**Kick-off: 2 kW AC servo motor with holding brake**

Builders of machine tools and handling equipment need a mid-priced servo motor for axes that may hang vertically. It must know its position after a power cut, and it must hold the load when power fails. We need an enclosed AC servo motor with holding brake and absolute encoder, 12,000 a year.

**Duty**
- 2 kW at 2,000 rpm: 9.5 N m rated, 28.6 N m peak, 3,000 rpm at most.
- Supply from a separate three-phase 200 V drive.
- With power off, the brake holds at least 40 N m. It is released by 24 V.
- Radial load 2,058 N at the middle of the usable shaft; occasional thrust 980 N either way. Under the radial load at rated speed, each bearing lasts 15,000 hours.

**Fit to the machine**
- 176 mm square flange, pilot 114.3 +0/-0.025 mm, four M12 bolts on a 200 mm circle.
- Plain shaft for a clamping hub: 35 +0.010/0 mm, 75 mm long, its tip 79 mm from the mounting face.
- At most 210 mm behind the mounting face and 160 mm above the axis, connectors included; elsewhere within the flange's square.
- At most 19 kg.
- Existing cables fit receptacles MS3102A22-22P (power), CMV1-R2P (brake) and CMV1-R10P (encoder). The drive supplies the encoder with 5 V, a 3.6 V battery and an RS-485 pair.

**Surroundings and service**
- Still air up to 40 °C, with no cooling air from the machine.
- IP67 with plugs fitted, except where the shaft leaves.
- A failed encoder can be changed without drawing the shaft.

**Cost and shop**
Cost matters, but not ahead of life. We are a motor works, and the volume pays for hard tooling. Our lathes hold IT8 in plain running. IT7 means gauging each piece, and IT6 is out of their reach.

**Design reasoning**

**What the loads ask**

The rating is consistent: 9.5 N m × 209 rad/s = 2.0 kW. The shaft's middle lies 41.5 mm ahead of the mounting face, so the radial load overhangs the front bearing by 57 mm. That lever sizes both bearings. The flange fixes the width, so length is what I can spend: 210 mm for motor, brake and encoder.

**Where the rear bearing goes**

The obvious place is a web between motor and brake. A 6205 there stands only 76 mm behind the front bearing and carries 2,058 × 57/76 = 1,544 N. With its 14.8 kN rating it lasts 7,300 hours. The front 6308 then carries 3,602 N and lasts 13,500. Both miss the target.

I put the rear bearing behind the friction disc instead, inside the bore of the brake's body, where it takes no length of its own. The span becomes 115 mm. The loads fall to 3,080 N in front and 1,020 N behind, for 21,600 and 25,400 hours.

The 6308 locates the shaft between a collar and a circlip. A bearing cover clamps its outer ring. The 6205 floats on a 100 N wave washer, and two O-rings in its outer ring stop it from creeping in the aluminium.

**Winding coils in the open**

The stator has twelve teeth and the rotor ten poles. The pack is 164 mm outside, 113 mm in the bore and 36 mm long. Peak torque asks for 28.6/(2π × 0.0565² × 0.036) = 40 kPa of shear at the gap, and rated torque for a third of that.

A one-piece lamination would have to be wound with 1.6 mm wire through slot openings of about 3 mm. Twelve loose teeth wind easily, but they need welding beside finished coils, and the frame then grips a ring of segments. I choose a star of teeth, joined at their shoes by 0.6 mm bridges. Ready-wound bobbins slide on from outside, and the star is pressed by dovetails into a closed yoke. The bridges cost an estimated 3% of the torque.

Each coil has 34 turns, and four in series make a phase. At 9.6 A the wire carries 4.8 A/mm². The twelve coils hold 57 m of wire and lose about 60 W when hot. I estimate 1.01 N m per ampere at rated current, which means 1.01 × 314/√3 = 183 V induced at 3,000 rpm, just under the supply when hot. Cold magnets add nearly a tenth, so the turns must be checked against the drive's voltage.

The aluminium frame is shrunk onto the bare yoke with 0.2 mm on the diameter, and heat takes about half of that. I estimate that the loosest fit still grips 76 N m, against 28.6 at peak. But only 0.2 − 0.06 − 0.02 − 0.1 = 0.02 mm is left there, and 12 °C more would take it, so the fit must be tightened or the yoke keyed. Shrinking swells the frame, so its registers are turned afterwards.

**A rotor that hardly cogs**

Twelve teeth and ten poles cog every 6 degrees. The twenty magnets therefore sit in two rows, 3 degrees apart, so that the main ripple cancels. At 3,000 rpm each 14 g magnet pulls outward with 73 N. Glue holds it, under a 0.3 mm stainless band. The air gap is 0.66 mm. The core is pressed and keyed onto a C45 shaft, whose bending stress stays under 20 MPa, or 80 with a fourfold notch effect at the circlip's groove, against a fatigue limit near 250.

**Holding a load with the power off**

Springs close the brake and a coil frees it. Nine springs of 162 N press the disc's lining at a mean radius of 56.8 mm on two faces. That gives 58 N m at a friction of 0.35, and just over 44 N m if friction falls to 0.27. Friction may also reach 0.45, which gives 75 N m. If the hub's press fit gave nothing, that would load its key to 4,970 N over 30 mm², or 166 MPa, which the hub's sintered steel, not yet graded, must bear.

The air gap is 0.3 mm. Ground spacers and armature (±0.01 each), and faced seats and lining (±0.02 each), keep it between 0.24 and 0.36 mm without adjustment. The coil gives about 576 × 1.4 = 810 ampere-turns cold. I estimate 550 when hot on 22 V, against 430 needed. The disc's splines have 0.24 degrees of play.

The brake is built and tested as a unit, and three M5 screws then fix it in its housing.

**An encoder that comes off by itself**

A code disc on the motor shaft would save parts, but the rear bearing's clearance would add to the disc's eccentricity, which I hold to 0.005 mm. Changing the encoder would also mean centring glass in the field. So the encoder has its own spindle in two preloaded 8 × 16 × 5 mm bearings, driven through a sprung plastic slider. Its reader stands 1.6 mm from the disc. Two magnetic sensors count turns on the drive's battery.

The coupling's dogs alone would fit two ways, half a turn apart. So its hub and the spindle each carry a 3 mm lug beside the slider. Half a turn out, the lugs meet end to end and hold the encoder 3 mm off its seat. A jig at the works sets every encoder's zero to its spindle's lug, spares included.

**Joining and sealing five housings**

Flange, frame, bracket, brake housing and encoder cover are die-cast in A380, which 12,000 a year pays for. Three joints are 165 mm spigots at H7/h7, so each can shift by 0.04 mm at most against the 0.66 mm gap. That is IT7, so these diameters are gauged. M8 screws only pull the joints together. An O-ring of 1.5 mm cord lies in 1.15 mm of radial room, a squeeze of 23%. Flat gaskets close the encoder cover, power block and receptacles.

The body's corners are cut back, leaving about 13 mm from each mounting bolt's centre to the body. The flange screws sit in notches, with their heads 1.3 mm below the mounting face.

**Getting the leads out**

The power receptacle's plate is 40.5 mm square and the bracket only 30 mm long. A cast block with a 26.4 mm foot carries the receptacle and leads three phases and earth through a window. The earth lug sits on a bare, machined seat. The brake has two leads to its own receptacle, and the encoder six cores. No cable crosses a turning joint.

**How the rest is made**

Laminations are stamped and locked into packs in the die. Bobbins, coil cup and slider are moulded. The brake's body is forged and machined, its hub and spacers are sintered, and its plates are blanked and ground. Shaft and encoder spindle are turned and ground. The disc hub's H6 bore is beyond our lathes and must be honed. The cover and block gaskets and the labels are die-cut. Bearings, magnets, receptacles with their gaskets, O-rings and screws are bought.

**Building and servicing it**

The motor grows round its shaft: flange, front bearing and cover, then the wound frame, the bracket, brake hub, rear bearing and coupling. While the coupling's set screw is tightened, direct current in the winding holds the rotor, and a gauge on the bracket carries the rear bearing and sets the hub's angle. I estimate that gauge, screw holes and dowel leave an error of 0.6 degrees. On five pole pairs that is 3 degrees, which costs under 0.2% of the torque. The brake housing follows, with the shaft turned until the hub finds the disc. Encoder, cover and power block go on last. To change an encoder, four cover screws, one plug and three base screws come out.

**Check against the brief**

- **Power, torque and speed:** to be tested. I estimate 9.7 N m at 9.6 A and 29 N m at 31 A, which is a thin margin. The yoke carries an estimated 1.75 T, a little high. If a field calculation shows too little torque, the pack must grow into the 22 mm of length left.
- **Brake torque:** met by calculation, 44 N m at the lowest friction assumed, against 40. That leaves a tenth for the springs' scatter, so their load must be toleranced. Release when hot is to be tested.
- **Bearing life:** met for fatigue, 21,600 hours at the worse bearing against 15,000. The grease's life at the motor's heat has to be worked out. Constant full thrust would shorten the fatigue life.
- **Thrust:** met. Forward, with the wave washer's 100 N, it puts 270 N on each of the bearing cover's four M4 screws, which bear about 5,000. Rearward, it goes through the circlip and the front bearing to a lip in the flange.
- **Size:** met, 188 of 210 mm behind the face, 141 of 160 mm above the axis, and otherwise within the 176 mm flange.
- **Mass:** met, about 17 of 19 kg.
- **Flange, shaft and connectors:** met as dimensioned, but the pilot is to be tested. Its band of 0.025 mm is tighter than IT7, which is 0.035 mm here, so the lathe must first prove that it can hold it, or the pilot must be ground.
- **IP67:** to be tested.
- **40 °C still air:** to be tested. The encoder board shares the brake housing's heat and may reach 92 to 102 °C, which is too hot for a common small socket and plug, rated for 85 °C. So it has a latching pair rated for 125 °C, 23 °C above the worst estimate, with 13 × 12 × 5 mm of room on the board. The winding's temperature, against class F's 155 °C, is still to be calculated.
- **Position after a power cut:** to be tested, with the turn sensors on the battery.
- **Encoder change:** met. Half a turn on five pole pairs would reverse the torque and could drive a hanging load down, so the coupling fits one way only. Every spare encoder's zero is set to it at the works, so none has to be aligned to the rotor in the field. But a new encoder hasn't counted the axis's turns, so the machine's zero must be set again before the axis runs.
- **Cost:** not costed, which must be done before tooling is ordered. Coil jumpers are laid by hand, and power and brake leads are soldered by hand. The dovetails have no lead-in, so the press tool must guide them.

design.py (build123d, millimetres) builds the pieces and their assembly, and ends with product, the parts list, where each made piece names the folder of its shop programs. Its other words: bodies: what moves as one, the first standing still; joins: how the copies of a body hold; joints: a tree, each at 0 in the pose drawn; after: joints that move first; stops: copies that meet at the end of a range; springs: their two ends; cables: drawn only; order: each copy with the way it comes from, and how far; show: about six seconds of the product at work; stands: false if it is held, hung or bolted down; mounted: what a wall, door or bench holds; in_place: wound, tied or threaded where it sits; carries: the load of its use; yearly: how many are made in a year; spec: the ratings, loads, sizes and flows of such a product; drives: what moves each axis; tools: tool points with their payload; tolerances: datums, sizes and fits that matter, by piece. Part 1 of 3:

FILE: design.py
"""AC servo motor, 2 kW, 2,000 rpm, flange 176, with holding brake and absolute encoder."""

import math

from build123d import *


# The motor's own frame: z runs along the shaft, with 0 at the mounting face and the body at -z; y is up.
FLANGE = 176
AXIS_HEIGHT = FLANGE / 2
YEARLY = 12000

# Stations along the axis
FLANGE_REAR = -18
FRAME_REAR = -70
BRACKET_REAR = -100
HOUSING_REAR = -142.5
ENCODER_SEAT = -149.5
MOTOR_END = -188

# Die castings
DRAFT = 1
CORE_DRAFT = 2
STOCK = 0.5  # on faces that are machined
LEAD = 0.3  # lead-in chamfer
EDGE = 0.4  # broken on cut edges that a hand meets

# Threads and screws: pitch, clearance hole, cap head's diameter, key, spring washer's diameter and thickness (DIN 7980)
PITCH = {2.5: 0.45, 3: 0.5, 4: 0.7, 5: 0.8, 6: 1, 8: 1.25}
TAP_DRILL = {2.5: 2.05, 3: 2.5, 4: 3.3, 5: 4.2, 6: 5, 8: 6.8}
CLEAR = {2.5: 2.9, 3: 3.4, 4: 4.5, 5: 5.5, 6: 6.6, 8: 9}
HEAD = {3: 5.5, 4: 7, 5: 8.5, 6: 10, 8: 13}
KEY = {3: 2.5, 4: 3, 5: 4, 6: 5, 8: 6}
LOCK_WASHER = {3: (5.6, 1), 4: (7, 1.2), 5: (8.8, 1.6), 8: (12.7, 2)}
DRILL_POINT = 140
GASKET = 1
GASKET_SET = 0.8  # as squeezed

# Body section: four flats, with the corners relieved for the mounting bolts
BODY_HALF = 87  # at the flange; the draft runs on to the rear
RELIEF = 29.5
FRAME_KNEE, REAR_KNEE = 3, 12  # the relief is faceted on the stator frame, and sweeps round on the two rear housings
BODY_R = 105  # round its corners
TIE_R, TIE_ANGLE = 92, 60  # four M8 at each end; they only pull, and the spigots take the shear
TACK_R, TACK_ANGLE = 93, 32  # two M8 that hold the bracket by itself

# The three housing joints: a spigot in a socket, 165 H7/h7; an O-ring 160 x 1.5 is stretched 1.7% into the spigot's groove and squeezed 23%
SOCKET_R, SOCKET_DEPTH, SOCKET_LEAD = 82.5, 8, 1.3
SPIGOT_R, SPIGOT_LENGTH = 82.49, 7.5
GLAND_R, GLAND_LAND, GLAND_WIDTH = 81.35, 1.5, 2
CORD = 1.5

# The ears are cored outside the O-rings, for an even wall: along the flat, out from the axis, diameter
LAND_R, TAP_CORE, CLEAR_CORE = 84, 6.4, 8.5
KNEE_CORE, TIE_CORE, TACK_CORE, FLAT_CORE = (51.8, 70.6, 4.6), (36.5, 80.2, 6), (39.5, 79.5, 7), (29, 81.8, 3.6)
TACK_FRONT_CORE, TACK_REAR_CORE, LUG_CORE, FOOT_CORE = (45.5, 78.3, 10), (42, 76.7, 3.4), (31.5, 80.3, 5), (42.8, 75.3, 3.4)
EAR_POCKET = [(53.8, 67.4, 2.5), (53.8, 83.3, 2.5), (28.5, 83.3, 2.5)]

# Front flange: the 176 frame's standard face, pilot 114.3 -0.025, four M12 on 200
CORNER_D = 230
MOUNT_CIRCLE, MOUNT_HOLE = 200, 13.5
PILOT_D, PILOT_HEIGHT = 114.29, 3
NOTCH_R, NOTCH_FLOOR = 9.7, -11.3
RECESS_R, RECESS_FLOOR = 54, -6.5
FRONT_BEARING = (40, 90, 23)  # 6308
FRONT_BEARING_Z = -27
FRONT_SEAT_R = FRONT_BEARING[1] / 2 - 0.01  # M7; the flange is warmed to take it
FRONT_LIP_R, FRONT_BOSS_END = 40, -29.5
RIM_R = 79.6
HOLLOW_FLOOR = -5

# Bearing cover
COVER_R, COVER_FACE, COVER_BORE_R = 53.5, 2.5, 29
COVER_SCREW_R, COVER_SCREW_SEAT = 49, -2
COVER_NIP = 0.2  # it stands clear of the flange, so that its screws clamp the outer ring even at 0.12 under width
POCKET_IN, POCKET_OUT, POCKET_DEPTH, POCKET_ANGLE, POCKET_WEB = 33.5, 50.5, 4, 28, 3.5

# Stator frame: middle and floor of each groove, at the rear end
TOP_GROOVES = [(11, 84.6), (19.5, 83.1), (28, 80.6), (36.5, 77.6)]
TOP_GROOVE_WIDTH = 5.8
SIDE_GROOVE, SIDE_GROOVE_WIDTH = (34.5, 79.3), 8.8
FRONT_TIE_TAP, REAR_TIE_TAP = 18.5, 16.5

# Stator: a star of twelve teeth takes its ready-wound coils from outside, and is pressed into a closed yoke
SHEET = 0.5
STACK, STACK_FRONT = 36, -32
STACK_REAR = STACK_FRONT - STACK
SHEETS = round(STACK / SHEET)
TEETH = 12
STATOR_R, STATOR_BORE_R = 82, 56.5
SHRINK_FIT = 0.2  # on the diameter, at the middle of both bands: the frame goes on at 200 C, and keeps half of it when the motor is hot
FRAME_BORE_R = STATOR_R - SHRINK_FIT / 2
PEG, PEG_HEIGHT = 3, 0.25  # half-sheared pegs lock each sheet into the next, so that the packs leave the die whole
TOOTH_PEG_R, YOKE_PEG_R = 65, 78
TOOTH_HALF, SHOE_BACK, YOKE_FACE = 7, 59.5, 73
SHOE_HALF, SHOE_TIP, YOKE_FILLET = 13.3, 56.5, 6
BRIDGE = 0.6  # from shoe to shoe; it saturates, and costs 3% of the torque
DOVETAIL_NECK, DOVETAIL_HALF, DOVETAIL_END = 3.5, 4.3, 75
TOOTH_PRESS = 0.04  # on the diameter, over the teeth's shoulders and dovetails
LINER, LINER_CAP, LINER_RIM, LINER_DRAFT, LINER_FILLET = 1.25, 2, 12, 0.5, 0.6
LINER_PLAY, LINER_END_PLAY = 0.05, 0.4  # at the ends it clears the fillets
TIE_POST = 15
SEPARATOR, SEPARATOR_IN, SEPARATOR_OUT, SEPARATOR_LENGTH = 0.25, 58.5, 75, 54
COIL_END = 9  # 34 turns of 1.6 mm wire in six layers fill 69% of the coil's room
COIL_SETBACK = 1.3  # the last layer stops short of the outer flange: 2.5 mm of creepage to the yoke

# Rotor: ten poles in two rows, 3 degrees apart against cogging
POLES, SKEW = 10, 3
CORE_R, CORE_BORE = 52, 42
MAGNET_R, MAGNET_ARC, GLUE = 55.5, 32, 0.04
BAND = 0.3  # leaves an air gap of 0.66
END_RING = 1.5
CORE_PEG_R = 45
CORE_KEY = (10, 8, 32, 5)  # width, height, length, depth in the shaft

# Shaft: 35 +0.010 x 75 for a clamping hub
SHAFT_D, SHAFT_TIP, SHAFT_SHOULDER = 35.005, 79, 4
COLLAR_D, NECK_D = 49, 36
JOURNAL_PRESS = 0.01
HUB_SEAT_D, STUB_D, STUB_FLAT = 30, 10, 4.5
BRAKE_KEY = (8, 7, 18, 4)
FRONT_CIRCLIP = (37.5, 1.75, 6, 4.4, 2.5, 5, 5.6)  # DIN 471: groove, thickness, lug, back, plier hole, lug width, gap
REAR_CIRCLIP = (28.6, 1.5, 5, 3.5, 2, 4, 4.2)
CENTRE_HOLE = 5

# Rear bracket
WEB_FRONT, WEB_REAR = -89.5, -93.5
WEB_COLLAR, WEB_BORE_R = -86, NECK_D / 2 + 0.3  # keeps the brake's dust from the winding, and the rotor off the stator until the rear bearing is seated
EARTH_R, EARTH_FACE, EARTH_BOSS = 40, -83, 10.5  # the lug's seat is machined and left bare
BLOCK_PAD = 87
WINDOW, WINDOW_Z, WINDOW_DEPTH = (22, 12), -82, 8.5

# Power block and its receptacle, MS3102A22-22P
POWER_Z, POWER_TOP = -74.8, 141
BLOCK, BLOCK_TOP, BLOCK_BORE, BLOCK_FLOOR = 43, 119, 33, 3
BLOCK_BASE = BLOCK_PAD + GASKET_SET
FOOT_SPAN, FOOT_FRONT, FOOT_REAR, FOOT_HEIGHT, FOOT_BLEND = 82, -71.6, -98, 6.5, 7
SPOT_FACE, SPOT_DEPTH = 10.5, 0.2  # bare of paint, so that the screws earth the block
FOOT_SCREWS = [(side * 36, z) for side in (-1, 1) for z in (-76, -94)]
POWER_PLATE, POWER_PLATE_T, POWER_HOLES, POWER_PINS = 40.5, 2.2, 31.8, 9.4
POWER_THREAD, POWER_PITCH = 34.9, 25.4 / 18  # 1 3/8-18 UNEF
POWER_CUPS = -14

# Brake housing and the small receptacles, CMV1
HOUSING_PARTING, HOUSING_WALL, HOUSING_BORE_R = -111, -139, 81.9
LUG_REAR, LUG_NOTCH_R, TACK_NOTCH_R = -129, 9.5, 7.5
REAR_BEARING = (25, 52, 15)  # 6205
REAR_BEARING_Z = -138  # inside the brake's body, 115 from the front bearing
REAR_WAVE = (43.5, 51.6, 0.6, 2.4)  # wave washer: inside, outside, sheet, working height
CREEP_CORD, CREEP_GROOVE, CREEP_LAND = 1, (1.4, 0.8), 2.5  # two O-rings in the outer ring keep it from turning in its seat, and let it slide
REAR_BOSS_FRONT, REAR_LIP_R = -122, 21
BRAKE_PAD_R, BRAKE_PAD_WIDTH, BRAKE_PILOT_R, BRAKE_PILOT_FRONT = 70, 14, 30.96, -134
BRAKE_BOSS, BRAKE_BOSS_END, BRAKE_TAP = 11, -152.5, 9.3  # blind bosses for the brake's screws
BRAKE_PLUG_X, BRAKE_PLUG_Z, BRAKE_PLUG_PAD = -44, -121.5, 86.6
SMALL_PLATE, SMALL_PLATE_T, SMALL_HOLES, SMALL_BORE, SMALL_HEIGHT, SMALL_CUPS = 23, 2, 17, 14.5, 9.6, -9

# Brake: built and tested as a unit, then screwed into its housing
BRAKE_R, BRAKE_BORE_R = 77.5, 31
BRAKE_REAR, POLE_FACE = -138.5, -112.5
BRAKE_STEP_R, BRAKE_STEP = 74, BRAKE_REAR + 6  # the jaws hold it here
GROOVE_IN, GROOVE_OUT, GROOVE_FLOOR = 46, 61, POLE_FACE - 19
AIR_GAP, ARMATURE, DISC, LINING, PLATE = 0.3, 6, 3, 1.5, 5
ARMATURE_BORE_R, PLATE_BORE_R = 32, 45
ARMATURE_REAR = POLE_FACE + AIR_GAP
DISC_REAR = ARMATURE_REAR + ARMATURE + LINING
PLATE_REAR = DISC_REAR + DISC + LINING
LINING_IN, LINING_OUT = 49, 64  # 9 x 162 N at a mean radius of 56.8, two faces: 58 N m at a friction of 0.35, and 44 down to 0.27
LINING_KEY, LINING_KEYS = 6, 8  # holes in the disc that the lining is pressed through
SPRING_CIRCLE_R, SPRING_POCKET, POCKET_FLOOR = 70, 9.5, POLE_FACE - 18
SPRING_WIRE, SPRING_D, SPRING_COILS, SPRING_FREE = 1.6, 9, 7, 25.2
SPRING_FITTED = ARMATURE_REAR - POCKET_FLOOR
SPACER_ANGLES = [50, 170, 290]
SPRING_ANGLES = [a + turn for a in SPACER_ANGLES for turn in (30, 60, 90)]
BRAKE_SCREW_ANGLES = [a + 15 for a in SPACER_ANGLES]
SPACER_SEAT_D, SPACER_SEAT, SPACER_TAP = 10, POLE_FACE - 2, 12
SPACER_D = SPACER_SEAT_D - 0.1
BRAKE_SCREW_SEAT, BRAKE_COUNTERBORE = POLE_FACE - 9, 9.5
LEAD_SLOT_ANGLE, LEAD_SLOT, LEAD_SLOT_FLOOR = 125, 6, POLE_FACE - 9.5
CUP_NOTCH = POLE_FACE - 7  # its floor keeps the leads off the steel
CUP_WALL, POTTING = 1.5, 2
HUB_FRONT, HUB_TEETH_REAR, HUB_REAR, HUB_BOSS_R, HUB_LEAD = -94.5, -108, -114.5, 23, 1.5
HUB_PRESS, HUB_MOUTH = 0.04, 0.6
SPLINES, SPLINE_ROOT, SPLINE_TIP = 18, 27.5, 30.5
SPLINE_PLAY, SPLINE_ROOM = 0.06, 0.3  # at each flank, which is 0.24 degrees in all; at tips and roots

# Coupling and encoder
COUPLING_R, COUPLING_FRONT, SHAFT_END = 10, -138.5, -145.5
DOG, DOG_HEIGHT, DOG_LEAD, SLIDER, COUPLING_PLAY = 4, 4.5, 0.6, 5, 0.5
CODE_LUG, CODE_LUG_R, CODE_LUG_ANGLE = 3, 8.3, 45  # on the hub, and opposite on the spindle: half a turn out, they meet and keep the encoder off its seat
FINGER, FINGER_PLAY, FINGER_PAD, FINGER_SET = 1.2, 0.3, 8.5, 0.07  # each of the slider's fingers is sprung 0.07, 12 N, onto a dog; heat takes 0.003 of that
SPINDLE_FACE = SHAFT_END - SLIDER - 2 * COUPLING_PLAY
SPINDLE_BEARING = (8, 16, 5)  # 688
SPINDLE_WAVE = (12.8, 15.6, 0.2, 0.9)  # between the outer rings: 20 N of preload
SPINDLE_SHOULDER, SPINDLE_NECK_R, SPINDLE_END, BEARING_GAP = -154, 5.2, -172, 4
SPINDLE_BEARINGS = [SPINDLE_SHOULDER - SPINDLE_BEARING[2], SPINDLE_SHOULDER - 2 * SPINDLE_BEARING[2] - BEARING_GAP]
SPINDLE_BEARINGS_REAR = SPINDLE_BEARINGS[1]
GLASS_R, GLASS_BORE_R, GLASS, GLASS_FRONT = 13, 5.8, 1, -173
READER_R, READER_HEIGHT, READER_GAP = 10, 0.9, 1.6  # a reflective reader with its own lamp, which works at this gap within 0.25
BASE_R, BASE_FRONT, BASE_SCREW_R, LEDGE_R, LEDGE_FRONT = 34, -146.5, 30, 25, -144
BOARD_R, BOARD_T, BOARD_SCREW_R = 26.5, 1.6, 22.5
BOARD_FRONT = GLASS_FRONT - GLASS - READER_GAP - READER_HEIGHT
BASE_PIN, BOARD_PIN = (3, 8, 4.5), (2.5, 6, 4)  # dowels: diameter, length, depth pressed in
DOWEL_PRESS = 0.02
SOCKET_Y = 6.5
ENCODER, ENCODER_CORNER, ENCODER_DIAGONAL, ENCODER_SCREW_R = 82, 49, 38.5, 43
CAP_FRONT = ENCODER_SEAT - GASKET_SET
CAP_FLANGE, CAP_WALL = 4, 2.5
ENCODER_PLUG_Z, ENCODER_PLUG_PAD = MOTOR_END + 13, 40.1

# Labels
FILM = 0.1
LABEL, LABEL_AT = (28, 24), (-47, -3.5)
WARNING, WARNING_Z = 24, -44

# Bands of the fits: under and over the diameter as drawn
SHAFT_BAND, PILOT_BAND = [-0.005, 0.005], [-0.015, 0.01]  # 35 +0.010 and 114.3 -0.025
FRONT_JOURNAL_BAND, REAR_JOURNAL_BAND = [-0.008, 0.003], [-0.008, 0.001]  # 40 k5 and 25 k5
FRONT_SEAT_BAND, SPIGOT_BAND = [-0.015, 0.02], [-0.02, 0.02]  # 90 M7 and 165 h7
YOKE_BAND = [-0.06, 0.06]  # the shrink fit alone takes the stator's torque
CORE_BORE_BAND = [-0.05, 0.025]  # always tight on the shaft
GROUND_BAND, FACED_BAND = 0.01, 0.02  # plus or minus, on the four lengths that set the brake's air gap


def polar(r, angle):
    return r * math.cos(math.radians(angle)), r * math.sin(math.radians(angle))


def slope(length, draft=DRAFT):
    return abs(length) * math.tan(math.radians(draft))


TIES = [polar(TIE_R, TIE_ANGLE + 90 * k) for k in range(4)]
EARS = [polar(TACK_R, TACK_ANGLE + 90 * k) for k in range(4)]
TACKS = EARS[::2]
MOUNTS = [polar(MOUNT_CIRCLE / 2, 45 + 90 * k) for k in range(4)]
COVER_SCREWS = [polar(COVER_SCREW_R, 45 + 90 * k) for k in range(4)]
BRAKE_SCREWS = [polar(BRAKE_PAD_R, a) for a in BRAKE_SCREW_ANGLES]
CORE_PEGS = [polar(CORE_PEG_R, 360 / POLES * k) for k in range(0, POLES, 2)]
TOOTH_PEGS = [polar(TOOTH_PEG_R, 360 / TEETH * k) for k in range(TEETH)]
YOKE_PEGS = [polar(YOKE_PEG_R, 360 / TEETH * (k + 1 / 4)) for k in range(TEETH)]
SPRINGS = [polar(SPRING_CIRCLE_R, a) for a in SPRING_ANGLES]
SPACERS = [polar(SPRING_CIRCLE_R, a) for a in SPACER_ANGLES]
BASE_SCREWS = [polar(BASE_SCREW_R, 60 + 120 * k) for k in range(3)]
BOARD_SCREWS = [polar(BOARD_SCREW_R, 120 * k) for k in range(3)]
BASE_PIN_AT = polar(BASE_SCREW_R, 0)  # lets the encoder go on one way only
BOARD_PINS = [polar(BOARD_SCREW_R, 60 + 120 * k) for k in range(2)]
CAP_SCREWS = [polar(ENCODER_SCREW_R, 45 + 90 * k) for k in range(4)]
POWER_SCREWS = [(a * POWER_HOLES / 2, b * POWER_HOLES / 2) for a in (-1, 1) for b in (-1, 1)]
SMALL_SCREWS = [(a * SMALL_HOLES / 2, b * SMALL_HOLES / 2) for a in (-1, 1) for b in (-1, 1)]
TOOTH_ANGLES = [180 / TEETH + 360 / TEETH * k for k in range(TEETH)]
BACK = Rot(180, 0, 0)  # for what faces the rear
UP = Rot(-90, 0, 0)  # for what faces up
ON = (Align.CENTER, Align.CENTER, Align.MIN)
UNDER = (Align.CENTER, Align.CENTER, Align.MAX)


# ---------------------------------------------------------------- sketches and features that pieces share


def outline(*corners, plane=Plane.XY):
    """A polygon; a corner's third number is its radius."""
    with BuildSketch() as flat:
        Polygon(*[c[:2] for c in corners], align=None)
        for radius in sorted({c[2] for c in corners if len(c) == 3}):
            spots = [c[:2] for c in corners if c[2:] == (radius,)]
            fillet([v for v in flat.vertices() if any(math.dist((v.X, v.Y), spot) < 1e-4 for spot in spots)], radius)
    return plane * flat.sketch


def half_section(*corners):
    """To revolve about z, from (radius, z) corners."""
    return outline(*corners, plane=Plane.XZ)


def turned(*corners):
    with BuildPart() as part:
        revolve(half_section(*corners))
    return part.part


def drafted(sketch, start, end, draft=DRAFT):
    """The sketch drawn from z = start to z = end, where it is smaller by the draft."""
    with BuildPart() as prism:
        extrude(sketch, amount=abs(end - start), taper=draft)
        if end < start:
            mirror(about=Plane.XY, mode=Mode.REPLACE)
    return Pos(0, 0, start) * prism.part


def pin(d, start, end, draft=CORE_DRAFT):
    """A round boss or cored hole of diameter d at z = start."""
    return turned((0, start), (d / 2, start), (d / 2 - slope(end - start, draft), end), (0, end))


def drill_depth(size, depth):
    return depth + 1.6 * PITCH[size]


def drilled(d, depth):
    """A blind hole from z = 0 down."""
    return turned((0, 1), (d / 2, 1), (d / 2, -depth), (0, -depth - slope(d / 2, 90 - DRILL_POINT / 2)))


def tapped(size, depth):
    """A blind tapped hole from z = 0 down."""
    with BuildPart() as hole:
        add(drilled(TAP_DRILL[size], drill_depth(size, depth)))
        add(pin(size, 1, -depth, 0))
    return hole.part


def reamed(d, depth):
    """A blind hole from z = 0 down, for a dowel that goes in so deep."""
    with BuildPart() as hole:
        add(drilled(d - 0.2, depth + 1.2))
        add(pin(d - DOWEL_PRESS, 1, -depth - 0.5, 0))
    return hole.part


def interlocked(flat, pegs):
    """A sheet with its pegs on top and their pits below."""
    with BuildPart() as sheet:
        extrude(flat, amount=SHEET)
        with Locations(*pegs):
            Cylinder(PEG / 2, SHEET + PEG_HEIGHT, align=ON)
            Cylinder(PEG / 2, PEG_HEIGHT, align=ON, mode=Mode.SUBTRACT)
    return sheet.part


def pierced(flat, pegs):
    """The last sheet of a pack has holes in place of pegs."""
    with BuildSketch() as sheet:
        add(flat)
        with Locations(*pegs):
            Circle(PEG / 2, mode=Mode.SUBTRACT)
    return sheet.sketch


def body_half(z):
    return BODY_HALF - slope(z - FLANGE_REAR - STOCK)


def body_outline(half, blend=REAR_KNEE):
    flat = half - RELIEF
    knee = half * math.sqrt(2) - flat
    quarter = [(half, flat, 2), (knee, flat, blend), (flat, knee, blend), (flat, half, 2)]
    turns = [(1, 0), (0, 1), (-1, 0), (0, -1)]
    return outline(*[(c * x - s * y, s * x + c * y, r) for c, s in turns for x, y, r in quarter])


def clipped_square(half, diagonal, radius):
    knee = diagonal * math.sqrt(2) - half
    eighths = [(half, knee), (knee, half), (-knee, half), (-half, knee), (-half, -knee), (-knee, -half), (knee, -half), (half, -knee)]
    return outline(*[(x, y, radius) for x, y in eighths])


def ear_notches(spots, radius):
    """Room for a screw's head in an ear, open to the side and to the corner."""
    with BuildSketch() as notches:
        for x, y in spots:
            with Locations((x + math.copysign(20 - radius, x), y + math.copysign(20 - radius, y))):
                RectangleRounded(40, 40, radius)
    return notches.sketch


def tack_side(along, out, size):
    """A core's place and size in the ear of a tack screw, which mirrors that of a tie."""
    return out, along, size


def core_pin(core, start, end, draft=CORE_DRAFT):
    return Pos(core[0], core[1]) * pin(core[2], start, end, draft)


def ear_cores(tie_ears, tack_ears):
    """x, y and diameter of the cores in all four corners."""
    first = [*tie_ears, *[tack_side(*core) for core in tack_ears]]
    return [(*polar(math.hypot(x, y), math.degrees(math.atan2(y, x)) + 90 * k), d) for k in range(4) for x, y, d in first]


def socket_contour(face, inner):
    """The front end of a housing, from outside in: a lead-in of 20 degrees for the O-ring, register, floor."""
    return [(SOCKET_R + slope(SOCKET_LEAD, 20), face), (SOCKET_R, face - SOCKET_LEAD), (SOCKET_R, face - SOCKET_DEPTH), (inner, face - SOCKET_DEPTH)]


def spigot_contour(face, inner):
    """The rear end of a housing, from outside in: face, register, end."""
    end = face - SPIGOT_LENGTH
    return [(SPIGOT_R, face), (SPIGOT_R, end + LEAD), (SPIGOT_R - LEAD, end), (inner, end)]


def gland_ends(face):
    return face - GLAND_LAND, face - GLAND_LAND - GLAND_WIDTH


def gland(face):
    """The O-ring's groove in the spigot behind that face."""
    front, rear = gland_ends(face)
    return half_section((GLAND_R, front), (SOCKET_R + 1, front), (SOCKET_R + 1, rear), (GLAND_R, rear))


def cast_socket(face):
    return [(SOCKET_R - 0.3, face + STOCK), (SOCKET_R - 0.6, face - SOCKET_DEPTH + STOCK)]


def cast_spigot(face, inner):
    end = face - SPIGOT_LENGTH - STOCK
    return half_section((inner, face), (SPIGOT_R + 0.65, face), (SPIGOT_R + 0.35, end), (inner, end))


def turned_away(contour, beyond, outer=None):
    """All that lies between a turned contour and z = beyond; with outer, its first face runs out to that radius."""
    points = ([(outer, contour[0][1])] if outer else []) + contour
    return half_section((points[0][0], beyond), *points, (points[-1][0], beyond))


SWING = 120  # beyond every corner of the body


# ---------------------------------------------------------------- housings

FLANGE_FACE = [(PILOT_D / 2, 0), (PILOT_D / 2, PILOT_HEIGHT - 0.5), (PILOT_D / 2 - 0.5, PILOT_HEIGHT)]
FLANGE_BORE = [(RECESS_R + LEAD, PILOT_HEIGHT), (RECESS_R, PILOT_HEIGHT - LEAD), (RECESS_R, RECESS_FLOOR), (FRONT_SEAT_R + LEAD, RECESS_FLOOR),
               (FRONT_SEAT_R, RECESS_FLOOR - 1), (FRONT_SEAT_R, FRONT_BEARING_Z), (FRONT_LIP_R - 1, FRONT_BEARING_Z)]
FLANGE_SPIGOT = spigot_contour(FLANGE_REAR, RIM_R - 1)
FLANGE_PARTING = FLANGE_REAR - STOCK
COVER_TAP = 9


def cast_front_flange():
    seat = FRONT_BEARING[1] / 2
    with BuildPart() as flange:
        with BuildSketch(mode=Mode.PRIVATE) as square:
            Rectangle(FLANGE, FLANGE)
            Circle(CORNER_D / 2, mode=Mode.INTERSECT)
            fillet(square.vertices(), 1.5)
        add(drafted(square.sketch, FLANGE_PARTING, STOCK))
        add(pin(PILOT_D + 1.2, 0, PILOT_HEIGHT + STOCK))
        revolve(cast_spigot(FLANGE_REAR, 0))
        add(pin(2 * seat + 10.6, FLANGE_REAR, FRONT_BOSS_END))
        # hollow behind, with ribs from the bearing boss to the rim
        revolve(half_section((seat + 4.9, -30), (seat + 5.6, -11, 2), (58.4, -11, 3), (58.7, HOLLOW_FLOOR, 1.5), (RIM_R - 0.2, HOLLOW_FLOOR, 1), (RIM_R + 0.5, -30)), mode=Mode.SUBTRACT)
        with BuildSketch(mode=Mode.PRIVATE) as ribs:
            with PolarLocations(62.5, 8, 22.5):
                Rectangle(38, 3.6)
        add(drafted(ribs.sketch, -4, -15, CORE_DRAFT))
        with Locations(*COVER_SCREWS):
            add(pin(10, -10, -20))
            add(pin(3, RECESS_FLOOR + STOCK, RECESS_FLOOR - COVER_TAP + 1, CORE_DRAFT), mode=Mode.SUBTRACT)
        revolve(half_section((0, 4), (RECESS_R - 0.3, 4), (RECESS_R - 0.6, RECESS_FLOOR + STOCK), (seat - 0.3, RECESS_FLOOR + STOCK), (seat - 0.8, FRONT_BEARING_Z + STOCK),
                             (FRONT_LIP_R, FRONT_BEARING_Z + STOCK), (FRONT_LIP_R + 0.2, -30), (0, -30)), mode=Mode.SUBTRACT)
        with BuildSketch(mode=Mode.PRIVATE) as notches:
            with PolarLocations(0, 4), Locations((TIES[0][0], TIES[0][1] + 10)):
                SlotCenterToCenter(20, 2 * NOTCH_R, rotation=90)
        add(drafted(notches.sketch, 1, NOTCH_FLOOR, CORE_DRAFT), mode=Mode.SUBTRACT)
        with Locations(*MOUNTS):
            add(pin(MOUNT_HOLE - 0.4, 1, FLANGE_PARTING - 1), mode=Mode.SUBTRACT)
        with BuildSketch(mode=Mode.PRIVATE) as pockets:  # behind the corners, round the bolts' bosses
            Rectangle(FLANGE - 4.8, FLANGE - 4.8)
            Circle(LAND_R, mode=Mode.SUBTRACT)
            Rectangle(FLANGE, 24, mode=Mode.SUBTRACT)
            Rectangle(24, FLANGE, mode=Mode.SUBTRACT)
            with PolarLocations(TIE_R + 1, 4, TIE_ANGLE):
                Circle(NOTCH_R + 3, mode=Mode.SUBTRACT)
            with Locations(*MOUNTS):
                Circle(MOUNT_HOLE / 2 + 4, mode=Mode.SUBTRACT)
            with PolarLocations(MOUNT_CIRCLE / 2 + 14, 4, 45, rotate=False):
                Rectangle(20, 20, mode=Mode.SUBTRACT)
            fillet(pockets.vertices(), 1)
        add(drafted(pockets.sketch, FLANGE_PARTING, HOLLOW_FLOOR, CORE_DRAFT), mode=Mode.SUBTRACT)
    return flange.part


def turn_front_flange():
    with BuildPart() as flange:
        add(cast_front_flange())
        revolve(turned_away(FLANGE_FACE + FLANGE_BORE, 10, SWING), mode=Mode.SUBTRACT)
        revolve(half_section((SWING, -40), (SWING, FLANGE_REAR), *FLANGE_SPIGOT, (RIM_R - 1, -40)), mode=Mode.SUBTRACT)
        revolve(gland(FLANGE_REAR), mode=Mode.SUBTRACT)
    return flange.part


def rim(part, z):
    """The outline of the largest face at that height."""
    return part.faces().filter_by(Plane.XY).filter_by_position(Axis.Z, z - 0.01, z + 0.01).sort_by(SortBy.AREA)[-1].outer_wire()


def make_front_flange():
    with BuildPart() as flange:
        add(turn_front_flange())
        for z in (0, FLANGE_REAR):
            chamfer(rim(flange.part, z).edges(), EDGE)
        with Locations(*MOUNTS), Locations(Pos(), Pos(0, 0, FLANGE_REAR) * BACK):
            add(turned((0, 0), (MOUNT_HOLE / 2 + EDGE, 0), (MOUNT_HOLE / 2, -EDGE), (MOUNT_HOLE / 2, FLANGE_REAR), (0, FLANGE_REAR)), mode=Mode.SUBTRACT)
        with Locations(*TIES):
            Hole(CLEAR[8] / 2)
        with Locations(*[(x, y, RECESS_FLOOR) for x, y in COVER_SCREWS]):
            add(tapped(4, COVER_TAP), mode=Mode.SUBTRACT)
    return flange.part


COVER_NOSE = FRONT_BEARING_Z + FRONT_BEARING[2]  # it bears on the outer ring, which stands out of the flange and centres it
COVER_SOCKET_R, COVER_REAR = FRONT_BEARING[1] / 2 + 0.03, RECESS_FLOOR + COVER_NIP
COVER_BACK = [(COVER_SOCKET_R + LEAD, COVER_REAR), (COVER_SOCKET_R, COVER_REAR + LEAD), (COVER_SOCKET_R, COVER_NOSE), (FRONT_LIP_R - 1, COVER_NOSE)]
COVER_PARTING, COVER_BORE_END = COVER_REAR - STOCK, COVER_NOSE + 0.5


def cast_bearing_cover():
    with BuildPart() as cover:
        revolve(half_section((COVER_BORE_R + 0.3, COVER_FACE, 0.6), (COVER_R - 0.25, COVER_FACE, 0.6), (COVER_R, COVER_PARTING), (COVER_SOCKET_R - 0.35, COVER_PARTING), (COVER_SOCKET_R - 0.6, COVER_NOSE - STOCK),
                             (FRONT_LIP_R + 1, COVER_NOSE - STOCK), (FRONT_LIP_R, COVER_BORE_END), (COVER_BORE_R, COVER_BORE_END)))
        with BuildSketch(mode=Mode.PRIVATE) as pocket:
            Circle(POCKET_OUT)
            Circle(POCKET_IN, mode=Mode.SUBTRACT)
            Polygon(polar(POCKET_WEB / 2 / math.sin(math.radians(POCKET_ANGLE)), POCKET_ANGLE), (70, POCKET_WEB / 2), polar(80, POCKET_ANGLE), align=None, mode=Mode.INTERSECT)
            fillet(pocket.vertices(), 2.5)
        with BuildPart(mode=Mode.PRIVATE) as hollow:
            add(drafted(pocket.sketch, COVER_FACE, COVER_FACE - POCKET_DEPTH, 12))
            fillet(hollow.edges().group_by(Axis.Z)[0], 1)
        with PolarLocations(0, 4):
            add([hollow.part, hollow.part.mirror(Plane.XZ)], mode=Mode.SUBTRACT)
        with BuildSketch(mode=Mode.PRIVATE) as seats:
            with PolarLocations(COVER_SCREW_R + 5, 4, 45):
                SlotCenterToCenter(10, 10.6)
        add(drafted(seats.sketch, COVER_FACE, COVER_SCREW_SEAT, 3), mode=Mode.SUBTRACT)
    return cover.part


def make_bearing_cover():
    with BuildPart() as cover:
        add(cast_bearing_cover())
        revolve(turned_away(COVER_BACK, -20, COVER_R + 1), mode=Mode.SUBTRACT)
        with Locations(*COVER_SCREWS):
            Hole(CLEAR[4] / 2)
    return cover.part


FRAME_SOCKET = socket_contour(FLANGE_REAR, SOCKET_R)[:-1]
YOKE_SEAT = [(FRAME_BORE_R, FLANGE_REAR - SOCKET_DEPTH - 2), (FRAME_BORE_R, STACK_REAR), (RIM_R - 1, STACK_REAR)]
FRAME_SPIGOT = spigot_contour(FRAME_REAR, RIM_R - 1)
FRAME_CORES = [(x, y, TAP_CORE) for x, y in TIES] + [(x, y, CLEAR_CORE) for x, y in EARS[1::2]] + ear_cores([KNEE_CORE], [KNEE_CORE])
FRAME_PARTING = FLANGE_REAR + STOCK
FRAME_MIDDLE = (FLANGE_REAR + FRAME_REAR) / 2


def cast_stator_frame():
    rear = FRAME_REAR - STOCK
    with BuildPart() as frame:
        add(drafted(body_outline(BODY_HALF, FRAME_KNEE), FRAME_PARTING, rear))
        with BuildSketch(mode=Mode.PRIVATE) as grooves:
            for up in (1, -1):
                for side in (1, -1):
                    for middle, floor in TOP_GROOVES:
                        with Locations((side * middle, up * (floor + 8))):
                            RectangleRounded(TOP_GROOVE_WIDTH, 16, 1.7)
                    with Locations((side * (SIDE_GROOVE[1] + 8), up * SIDE_GROOVE[0])):
                        RectangleRounded(16, SIDE_GROOVE_WIDTH, 1.7)
        add(drafted(grooves.sketch, rear, FRAME_PARTING), mode=Mode.SUBTRACT)
        revolve(cast_spigot(FRAME_REAR, 0))
        revolve(half_section((0, FRAME_PARTING), *cast_socket(FLANGE_REAR), (FRAME_BORE_R - 0.3, FLANGE_REAR - SOCKET_DEPTH + STOCK),
                             (FRAME_BORE_R - 0.85, STACK_REAR + STOCK, 0.6), (RIM_R, STACK_REAR + STOCK), (RIM_R + 0.4, -79), (0, -79)), mode=Mode.SUBTRACT)
        add([core_pin(core, end, FRAME_MIDDLE, DRAFT) for core in FRAME_CORES for end in (FRAME_PARTING, rear)], mode=Mode.SUBTRACT)
        with PolarLocations(0, 2):  # the tack screws' ears
            add([core_pin(tack_side(*TACK_FRONT_CORE), FRAME_PARTING, FRAME_MIDDLE - 3), core_pin(tack_side(*TACK_REAR_CORE), rear, FRAME_REAR + 14, DRAFT),
                 core_pin((*TACKS[0], TAP_CORE), rear, FRAME_REAR + REAR_TIE_TAP)], mode=Mode.SUBTRACT)
    return frame.part


def make_stator_frame():
    with BuildPart() as frame:
        add(cast_stator_frame())
        revolve(turned_away(FRAME_SOCKET + YOKE_SEAT, 0, SWING), mode=Mode.SUBTRACT)
        revolve(turned_away(FRAME_SPIGOT, -90, SWING), mode=Mode.SUBTRACT)
        revolve(gland(FRAME_REAR), mode=Mode.SUBTRACT)
        with Locations(*[(x, y, FLANGE_REAR) for x, y in TIES]):
            add(tapped(8, FRONT_TIE_TAP), mode=Mode.SUBTRACT)
        with Locations(*[Pos(x, y, FRAME_REAR) * BACK for x, y in TIES + TACKS]):
            add(tapped(8, REAR_TIE_TAP), mode=Mode.SUBTRACT)
    return frame.part


BRACKET_SOCKET = socket_contour(FRAME_REAR, RIM_R + 1)
BRACKET_BORE = [(WEB_BORE_R + 0.5, WEB_COLLAR), (WEB_BORE_R, WEB_COLLAR - 0.5), (WEB_BORE_R, WEB_REAR - 1)]
BRACKET_SPIGOT = spigot_contour(BRACKET_REAR, RIM_R - 1)
BRACKET_PARTING = FRAME_REAR + STOCK
BRACKET_MIDDLE = (FRAME_REAR + BRACKET_REAR) / 2
FOOT_TAP = 9.4
BRACKET_CORES = [(x, y, CLEAR_CORE) for x, y in TIES + EARS] + [(-FOOT_CORE[0], *FOOT_CORE[1:])] + [
    (x, y, d) for x, y, d in ear_cores([KNEE_CORE, TIE_CORE, FLAT_CORE], [KNEE_CORE, TACK_CORE, FLAT_CORE]) if y < 75 or abs(x) < 32]  # none under the block's screws


def bracket_slide():
    """Cores under the power block's feet."""
    with BuildPart() as pins:
        for x, z in FOOT_SCREWS:
            with Locations(Pos(x, BLOCK_PAD, z) * UP):
                add(pin(3.8, 1, -FOOT_TAP - 1, 1.5))
        for x, z in FOOT_SCREWS[::2]:
            with Locations(Pos(x, BLOCK_PAD, BRACKET_MIDDLE) * UP):
                add(pin(6, 1, -FOOT_TAP - 1))
            with Locations(Pos(x * 0.6, BLOCK_PAD, WEB_FRONT - 2) * UP):
                add(pin(7, 1, -4, 5))
    return pins.part


def cast_rear_bracket():
    rear = BRACKET_REAR - STOCK
    with BuildPart() as bracket:
        add(drafted(body_outline(body_half(BRACKET_PARTING)), BRACKET_PARTING, rear))
        add(drafted(outline((-FOOT_SPAN / 2 - 0.5, 80), (FOOT_SPAN / 2 + 0.5, 80), (FOOT_SPAN / 2 + 0.5, BLOCK_PAD + 0.8), (-FOOT_SPAN / 2 - 0.5, BLOCK_PAD + 0.8)), BRACKET_PARTING, FOOT_REAR))
        revolve(cast_spigot(BRACKET_REAR, 0))
        # the room for the leads, the web with its collar, and the room for the brake's plate
        revolve(half_section((0, BRACKET_PARTING), *cast_socket(FRAME_REAR), (SOCKET_R - 0.9, FRAME_REAR - SOCKET_DEPTH + STOCK), (SOCKET_R - 1.3, WEB_FRONT, 2), (WEB_BORE_R + 3.3, WEB_FRONT, 1.5),
                             (WEB_BORE_R + 3, WEB_COLLAR, 1), (WEB_BORE_R - 0.7, WEB_COLLAR), (WEB_BORE_R - 0.3, WEB_REAR), (RIM_R, WEB_REAR, 1.5), (RIM_R + 0.5, -109), (0, -109)), mode=Mode.SUBTRACT)
        with Locations((0, EARTH_R)):
            add(pin(EARTH_BOSS, WEB_FRONT - 1, EARTH_FACE + STOCK))
            add(pin(3, WEB_REAR, EARTH_FACE - 3), mode=Mode.SUBTRACT)
        add([core_pin(core, end, BRACKET_MIDDLE) for core in BRACKET_CORES for end in (BRACKET_PARTING, rear)], mode=Mode.SUBTRACT)
        add(bracket_slide(), mode=Mode.SUBTRACT)
    return bracket.part


def make_rear_bracket():
    with BuildPart() as bracket:
        add(cast_rear_bracket())
        revolve(turned_away(BRACKET_SOCKET, -60, SWING), mode=Mode.SUBTRACT)
        revolve(half_section((0, WEB_COLLAR), *BRACKET_BORE, (0, WEB_REAR - 1)), mode=Mode.SUBTRACT)
        revolve(turned_away(BRACKET_SPIGOT, -110, SWING), mode=Mode.SUBTRACT)
        revolve(gland(BRACKET_REAR), mode=Mode.SUBTRACT)
        with Locations(*TIES, *TACKS):
            Hole(CLEAR[8] / 2, 120)
        with Locations((0, EARTH_R, EARTH_FACE)):
            Cylinder(EARTH_BOSS, 1, align=ON, mode=Mode.SUBTRACT)
            Hole(2, 120)
        # the power block's pad, the window for the leads, and four M5
        with Locations(Pos(0, BLOCK_PAD, BRACKET_MIDDLE) * UP):
            Box(2 * FOOT_SPAN, 40, 5, align=ON, mode=Mode.SUBTRACT)
        with BuildSketch(Plane(Pos(0, BLOCK_PAD, WINDOW_Z) * UP)):
            SlotOverall(*WINDOW)
        extrude(amount=-WINDOW_DEPTH, mode=Mode.SUBTRACT)
        with Locations(*[Pos(x, BLOCK_PAD, z) * UP for x, z in FOOT_SCREWS]):
            add(tapped(5, FOOT_TAP), mode=Mode.SUBTRACT)
    return bracket.part


HOUSING_SOCKET = socket_contour(BRACKET_REAR, HOUSING_BORE_R - 1)
REAR_SEAT_R = REAR_BEARING[1] / 2 + 0.01  # the outer ring slides
REAR_LIP = REAR_BEARING_Z - REAR_WAVE[3]
HOUSING_SEAT = [(REAR_SEAT_R + 0.5, REAR_BOSS_FRONT), (REAR_SEAT_R, REAR_BOSS_FRONT - 1.4), (REAR_SEAT_R, REAR_LIP), (REAR_LIP_R - 1, REAR_LIP)]
HOUSING_PILOT = [(BRAKE_PILOT_R - LEAD, BRAKE_PILOT_FRONT), (BRAKE_PILOT_R, BRAKE_PILOT_FRONT - LEAD), (BRAKE_PILOT_R, BRAKE_REAR - 0.2), (BRAKE_PILOT_R + 2, BRAKE_REAR - 0.2)]
HOUSING_RECESS = [(BASE_R + LEAD, ENCODER_SEAT), (BASE_R, ENCODER_SEAT + LEAD), (BASE_R, BASE_FRONT), (LEDGE_R - 1, BASE_FRONT)]
HOUSING_HALF = body_half(BRACKET_REAR) + slope(HOUSING_PARTING - BRACKET_REAR)
CAP_TAP, SMALL_TAP, BASE_TAP = 7.2, 6, 5.8
SEAT_WALL = 4  # between the encoder's seat and the hollow behind it
PLUG_CORE = (-FLAT_CORE[0], *FLAT_CORE[1:])
BRAKE_PLUG, BRAKE_PLUG_DEPTH = (BRAKE_PLUG_X, BRAKE_PLUG_PAD, BRAKE_PLUG_Z), 27


def lead_way(pad, depth):
    """A side core under a small receptacle."""
    with BuildPart() as way:
        with Locations(Pos(*pad) * UP):
            add(pin(SMALL_BORE + 0.5, 1.5, -depth))
    return way.part


def cast_brake_housing():
    front = BRACKET_REAR + STOCK
    with BuildPart() as housing:
        add(drafted(body_outline(HOUSING_HALF), HOUSING_PARTING, front))
        add(drafted(body_outline(HOUSING_HALF), HOUSING_PARTING, HOUSING_REAR))
        left, right, top = BRAKE_PLUG_X - SMALL_PLATE / 2 - 0.3, BRAKE_PLUG_X + SMALL_PLATE / 2 + 0.3, BRAKE_PLUG_PAD + 0.7
        add(drafted(outline((left, 80), (right, 80), (right, top), (left, top)), HOUSING_PARTING, BRAKE_PLUG_Z - SMALL_PLATE / 2))
        add(drafted(clipped_square(ENCODER / 2 + 0.3, ENCODER_CORNER + 0.3, 3), HOUSING_REAR, ENCODER_SEAT - STOCK, CORE_DRAFT))
        with Locations(*BRAKE_SCREWS):
            add(pin(BRAKE_BOSS, HOUSING_REAR, BRAKE_BOSS_END, 3))
        fillet([edge for wire in housing.faces().filter_by(Plane.XY).filter_by_position(Axis.Z, HOUSING_REAR - 0.1, HOUSING_REAR + 0.1)[0].inner_wires() for edge in wire.edges()], 1.5)
        add(drafted(ear_notches(TIES, LUG_NOTCH_R), HOUSING_REAR, LUG_REAR, CORE_DRAFT), mode=Mode.SUBTRACT)
        add(drafted(ear_notches(TACKS, TACK_NOTCH_R), front, HOUSING_PARTING, CORE_DRAFT), mode=Mode.SUBTRACT)
        pad, pad_in, pad_out = BRAKE_REAR + STOCK, BRAKE_PAD_R - BRAKE_PAD_WIDTH / 2, BRAKE_PAD_R + BRAKE_PAD_WIDTH / 2
        revolve(half_section((0, front), *cast_socket(BRACKET_REAR), (HOUSING_BORE_R - 0.1, BRACKET_REAR - SOCKET_DEPTH + STOCK), (HOUSING_BORE_R - 0.7, HOUSING_WALL, 1.5), (pad_out + 0.5, HOUSING_WALL),
                             (pad_out, pad), (pad_in, pad), (pad_in - 0.5, HOUSING_WALL), (0, HOUSING_WALL)), mode=Mode.SUBTRACT)
        with BuildPart(mode=Mode.PRIVATE) as hollow:
            add(drafted(clipped_square(ENCODER / 2 - SEAT_WALL + 0.5, ENCODER_CORNER - SEAT_WALL + 0.5, 4), HOUSING_WALL, LEDGE_FRONT, 8))
            fillet(hollow.edges().group_by(Axis.Z)[0], 1)
        add(hollow.part, mode=Mode.SUBTRACT)
        # the bearing's boss, with the brake's pilot at its foot
        revolve(half_section((0, REAR_BOSS_FRONT), (BRAKE_PILOT_R - 1.4, REAR_BOSS_FRONT, 1), (BRAKE_PILOT_R - 0.9, BRAKE_PILOT_FRONT), (BRAKE_PILOT_R + 0.35, BRAKE_PILOT_FRONT),
                             (BRAKE_PILOT_R + 0.7, LEDGE_FRONT - 1), (0, LEDGE_FRONT - 1)))
        with Locations(*BASE_SCREWS, BASE_PIN_AT):
            add(pin(8.5, LEDGE_FRONT - 1, HOUSING_WALL, 5))
        revolve(half_section((0, front), (REAR_SEAT_R - 0.3, REAR_BOSS_FRONT), (REAR_SEAT_R - 0.8, REAR_LIP + STOCK), (REAR_LIP_R, REAR_LIP + STOCK), (REAR_LIP_R + 0.2, REAR_LIP - 3), (LEDGE_R, REAR_LIP - 3, 1),
                             (LEDGE_R + 0.3, BASE_FRONT - STOCK), (BASE_R - 0.5, BASE_FRONT - STOCK), (BASE_R - 0.3, ENCODER_SEAT - 1), (0, ENCODER_SEAT - 1)), mode=Mode.SUBTRACT)
        with Locations(*CAP_SCREWS):
            add(pin(9.5, LEDGE_FRONT - 1, HOUSING_WALL, 8))
            add(pin(3, ENCODER_SEAT - STOCK, ENCODER_SEAT + CAP_TAP), mode=Mode.SUBTRACT)
        with Locations(*BRAKE_SCREWS):
            add(pin(3.8, pad, BRAKE_REAR - BRAKE_TAP), mode=Mode.SUBTRACT)
        with Locations(*TIES):
            add(pin(CLEAR_CORE, front, LUG_REAR, DRAFT), mode=Mode.SUBTRACT)
        # the ears are cored, but solid under the screws
        tack_ear = outline(*[tack_side(*corner) for corner in EAR_POCKET[::-1]])
        for k in range(4):
            with Locations(Rot(0, 0, 90 * k)):
                add([core_pin(TIE_CORE, front, LUG_REAR + 6, DRAFT), core_pin(KNEE_CORE, front, LUG_REAR + 6, DRAFT), core_pin(LUG_CORE, HOUSING_REAR, LUG_REAR + 3)], mode=Mode.SUBTRACT)
                add(drafted(tack_ear, HOUSING_REAR, BRAKE_PLUG_Z - SMALL_PLATE / 2 if k == 1 else HOUSING_PARTING - 3), mode=Mode.SUBTRACT)
                add(drafted(tack_ear, front, HOUSING_PARTING + 1) if k % 2 else core_pin(tack_side(*TIE_CORE), front, HOUSING_PARTING + 1), mode=Mode.SUBTRACT)
        add([core_pin(PLUG_CORE, end, BRAKE_PLUG_Z, DRAFT) for end in (front, HOUSING_REAR)], mode=Mode.SUBTRACT)
        add(lead_way(BRAKE_PLUG, BRAKE_PLUG_DEPTH), mode=Mode.SUBTRACT)
    return housing.part


def make_brake_housing():
    with BuildPart() as housing:
        add(cast_brake_housing())
        revolve(turned_away(HOUSING_SOCKET, -90, SWING), mode=Mode.SUBTRACT)
        revolve(turned_away(HOUSING_SEAT, -90), mode=Mode.SUBTRACT)
        revolve(turned_away(HOUSING_PILOT, -90), mode=Mode.SUBTRACT)
        revolve(turned_away([(BRAKE_PAD_R + side * (BRAKE_PAD_WIDTH / 2 + 1), BRAKE_REAR) for side in (1, -1)], -130), mode=Mode.SUBTRACT)
        revolve(turned_away(HOUSING_RECESS, -160, ENCODER_CORNER + 8), mode=Mode.SUBTRACT)
        with Locations(*TIES):
            Hole(CLEAR[8] / 2, 150)
        with Locations(*[(x, y, BRAKE_REAR) for x, y in BRAKE_SCREWS]):
            add(tapped(5, BRAKE_TAP), mode=Mode.SUBTRACT)
        with Locations(*[Pos(x, y, BASE_FRONT) * BACK for x, y in BASE_SCREWS]):
            add(tapped(3, BASE_TAP), mode=Mode.SUBTRACT)
        with Locations(Pos(*BASE_PIN_AT, BASE_FRONT) * BACK):
            add(reamed(BASE_PIN[0], BASE_PIN[2]), mode=Mode.SUBTRACT)
        with Locations(*[Pos(x, y, ENCODER_SEAT) * BACK for x, y in CAP_SCREWS]):
            add(tapped(4, CAP_TAP), mode=Mode.SUBTRACT)
        with Locations(Pos(*BRAKE_PLUG) * UP):
            Box(30, 30, 5, align=ON, mode=Mode.SUBTRACT)
            with Locations(*SMALL_SCREWS):
                add(tapped(2.5, SMALL_TAP), mode=Mode.SUBTRACT)
    return housing.part


# The block stands on z = 0 under its receptacle; its x is the motor's z, its y the motor's x.
BLOCK_HEIGHT = BLOCK_TOP - BLOCK_BASE

BLOCK_HOLES = [(z - POWER_Z, x) for x, z in FOOT_SCREWS]
POWER_TAP = 7


def cast_power_block():
    front, rear, top = FOOT_FRONT - POWER_Z, FOOT_REAR - POWER_Z, FOOT_HEIGHT + SPOT_DEPTH
    with BuildPart() as block:
        add(drafted(outline((rear, -FOOT_SPAN / 2, 1), (front, -FOOT_SPAN / 2, 1), (front, FOOT_SPAN / 2, 1), (rear, FOOT_SPAN / 2, 1)), -STOCK, FOOT_HEIGHT + FOOT_BLEND + 1))
        for side in (1, -1):  # the foot's top sweeps up into the tower
            wall = BLOCK / 2 - 0.5
            extrude(outline((side * wall, top, FOOT_BLEND), (side * FOOT_SPAN, top), (side * FOOT_SPAN, 30), (side * (wall - 0.6), 30), plane=Plane.YZ), amount=BLOCK, both=True, mode=Mode.SUBTRACT)
        with BuildSketch(mode=Mode.PRIVATE) as tower:
            RectangleRounded(BLOCK, BLOCK, 2)
        add(drafted(tower.sketch, -STOCK, BLOCK_HEIGHT + STOCK))
        revolve(half_section((0, BLOCK_FLOOR), (BLOCK_BORE / 2 - 0.8, BLOCK_FLOOR, 1), (BLOCK_BORE / 2 + 0.1, BLOCK_HEIGHT + 1), (0, BLOCK_HEIGHT + 1)), mode=Mode.SUBTRACT)
        with BuildSketch(mode=Mode.PRIVATE) as window:
            with Locations((WINDOW_Z - POWER_Z, 0)):
                SlotOverall(*WINDOW, rotation=90)
        add(drafted(window.sketch, -STOCK, BLOCK_FLOOR + 0.5, 3), mode=Mode.SUBTRACT)
        with Locations(*POWER_SCREWS):  # the corners are cored from both ends
            add([pin(7.5, -STOCK, BLOCK_HEIGHT - 10.5), pin(2.4, BLOCK_HEIGHT + STOCK, BLOCK_HEIGHT - 6)], mode=Mode.SUBTRACT)
        with Locations(*[(-7, side * (BLOCK / 2 - 2)) for side in (1, -1)]):
            add(pin(4.5, -STOCK, FOOT_HEIGHT, 5), mode=Mode.SUBTRACT)
    return block.part


def make_power_block():
    with BuildPart() as block:
        add(cast_power_block())
        Box(FOOT_SPAN, 2 * FOOT_SPAN, BLOCK_HEIGHT, align=ON, mode=Mode.INTERSECT)
        with Locations(*[(x, y, FOOT_HEIGHT) for x, y in BLOCK_HOLES]):
            Hole(CLEAR[5] / 2)
            Cylinder(SPOT_FACE / 2, 1, align=ON, mode=Mode.SUBTRACT)
        with Locations(*[(x, y, BLOCK_HEIGHT) for x, y in POWER_SCREWS]):
            add(tapped(3, POWER_TAP), mode=Mode.SUBTRACT)
    return block.part


def block_gasket_outline():
    with BuildSketch() as flat:
        with Locations(((FOOT_FRONT + FOOT_REAR) / 2 - POWER_Z, 0)):
            RectangleRounded(FOOT_FRONT - FOOT_REAR, FOOT_SPAN, 1)
        with Locations((WINDOW_Z - POWER_Z, 0)):
            SlotOverall(WINDOW[0] - 2, WINDOW[1] - 2, rotation=90, mode=Mode.SUBTRACT)  # its lip keeps the leads off the metal's edge
        for x, y in BLOCK_HOLES:  # open slots, as a steel rule can't leave so thin a web
            with Locations((x + math.copysign(5, x - WINDOW_Z + POWER_Z), y)):
                SlotCenterToCenter(10, CLEAR[5], mode=Mode.SUBTRACT)
        with Locations(*[(x, y) for x in (FOOT_FRONT - POWER_Z, FOOT_REAR - POWER_Z) for y in (-FOOT_SPAN / 2, FOOT_SPAN / 2)]):
            Rectangle(8.5, 10, mode=Mode.SUBTRACT)
    return flat.sketch


def make_block_gasket():
    with BuildPart() as gasket:
        extrude(block_gasket_outline(), amount=GASKET)
    return gasket.part


# ---------------------------------------------------------------- stator


def dovetail(press=0):
    """One flank of a tooth's end along +x, from its shoulder outward."""
    return [(YOKE_FACE + press, DOVETAIL_NECK + press, 0.5), (DOVETAIL_END + press, DOVETAIL_HALF + press, 0.5)]


def both_flanks(flank):
    return [*[(c[0], -c[1], *c[2:]) for c in flank], *flank[::-1]]


def tooth_outline():
    """All twelve teeth, bridged at their shoes."""
    press = TOOTH_PRESS / 2
    flank = [(CORE_R, SHOE_HALF), (SHOE_TIP, SHOE_HALF, 0.3), (SHOE_BACK, TOOTH_HALF), (YOKE_FACE + press, TOOTH_HALF, 0.3), *dovetail(press)]
    with BuildSketch() as flat:
        Circle(STATOR_BORE_R + BRIDGE)
        with PolarLocations(0, TEETH):
            add(outline(*both_flanks(flank)))
        Circle(STATOR_BORE_R, mode=Mode.SUBTRACT)
    return flat.sketch


def make_tooth_lamination():
    with BuildPart() as lamination:
        add(interlocked(tooth_outline(), TOOTH_PEGS))
    return lamination.part


def make_tooth_end_lamination():
    with BuildPart() as lamination:
        extrude(pierced(tooth_outline(), TOOTH_PEGS), amount=SHEET)
    return lamination.part


def yoke_outline(dovetails=True):
    """A closed ring, with a flat and a dovetail slot for each tooth."""
    side = [(YOKE_FACE, -slope(YOKE_FACE, 180 / TEETH), YOKE_FILLET), *(both_flanks(dovetail()) if dovetails else [])]
    with BuildSketch() as flat:
        Circle(STATOR_R)
        add(outline(*[(*polar(math.hypot(x, y), math.degrees(math.atan2(y, x)) + 360 / TEETH * k), r) for k in range(TEETH) for x, y, r in side]), mode=Mode.SUBTRACT)
    return flat.sketch


def make_yoke_lamination():
    with BuildPart() as lamination:
        add(interlocked(yoke_outline(), YOKE_PEGS))
    return lamination.part


def make_yoke_end_lamination():
    """It has no slots, and so stops the teeth."""
    with BuildPart() as lamination:
        extrude(pierced(yoke_outline(dovetails=False), YOKE_PEGS), amount=SHEET)
    return lamination.part


def slot_side(r):
    """How far a coil may reach beside its tooth's middle, at that distance along the tooth."""
    return slope(r, 180 / TEETH) - SEPARATOR / 2 - 0.03


LINER_IN, LINER_OUT = SHOE_BACK + LINER_PLAY, YOKE_FACE - LINER_PLAY
LINER_SIDE, LINER_END = TOOTH_HALF + LINER_PLAY + LINER, STACK / 2 + LINER_CAP
COIL_IN, COIL_OUT = LINER_IN + LINER, LINER_OUT - LINER


def tooth_room():
    """Through the bobbin; it widens toward the end that goes onto the tooth first."""
    wider = slope(LINER_OUT - LINER_IN, LINER_DRAFT)
    with BuildPart() as room:
        with BuildSketch(mode=Mode.PRIVATE) as mouth:
            RectangleRounded(STACK + 2 * (LINER_END_PLAY + wider), 2 * (TOOTH_HALF + LINER_PLAY + wider), LINER_FILLET + wider)
        add(UP * drafted(mouth.sketch, -LINER_IN, -LINER_OUT, LINER_DRAFT))
    return room.part


def make_insulator():
    """A bobbin. Its x runs along the stack, and its tooth points to -y."""
    corner, end = LINER_END - slope(LINER_SIDE), STACK / 2 + LINER_RIM
    with BuildPart() as insulator:
        with BuildSketch(Plane.XZ.offset(LINER_IN + LINER / 2)):
            add(outline((LINER_END, 0), (corner, LINER_SIDE, 1.5), (-corner, LINER_SIDE, 1.5), (-LINER_END, 0)))
        extrude(amount=LINER_OUT - LINER_IN - LINER)
        post = [(STACK / 2 + TIE_POST, 0), (STACK / 2 + TIE_POST - 0.05, 2, 1), (end, 2.2)]  # to tie the leads to
        for r, tip in ((LINER_IN, [(end, 0)]), (COIL_OUT, post)):
            half = slot_side(r) - 0.05
            side = [*tip, (end - slope(half - 5), half - 5, 3), (end - 5, half, 3)]
            with BuildPart():
                add(drafted(outline((-STACK, -r - LINER), (STACK, -r - LINER), (STACK, -r), (-STACK, -r)), 0, half + 1, LINER_DRAFT))
                extrude(outline(*side, *[(-c[0], *c[1:]) for c in side[::-1]], plane=Plane.XZ), amount=STATOR_R, dir=(0, -1, 0), mode=Mode.INTERSECT)
        tube = insulator.edges().filter_by(lambda edge: all(abs(v.X) < LINER_END + 0.1 and v.Z < LINER_SIDE + 0.1 for v in edge.vertices()))
        fillet([edge for edge in tube if abs((edge % 0.5).Y) < 0.5 and edge.center().Z > 0.1], LINER_FILLET)
        mirror(about=Plane.XY)
        add(tooth_room(), mode=Mode.SUBTRACT)
    return insulator.part


def separator_outline():
    with BuildSketch() as flat:
        RectangleRounded(SEPARATOR_LENGTH, SEPARATOR_OUT - SEPARATOR_IN, 2)
    return flat.sketch


def make_phase_separator():
    """It stands between the two coils of a slot."""
    with BuildPart() as separator:
        extrude(separator_outline(), amount=SEPARATOR)
    return separator.part
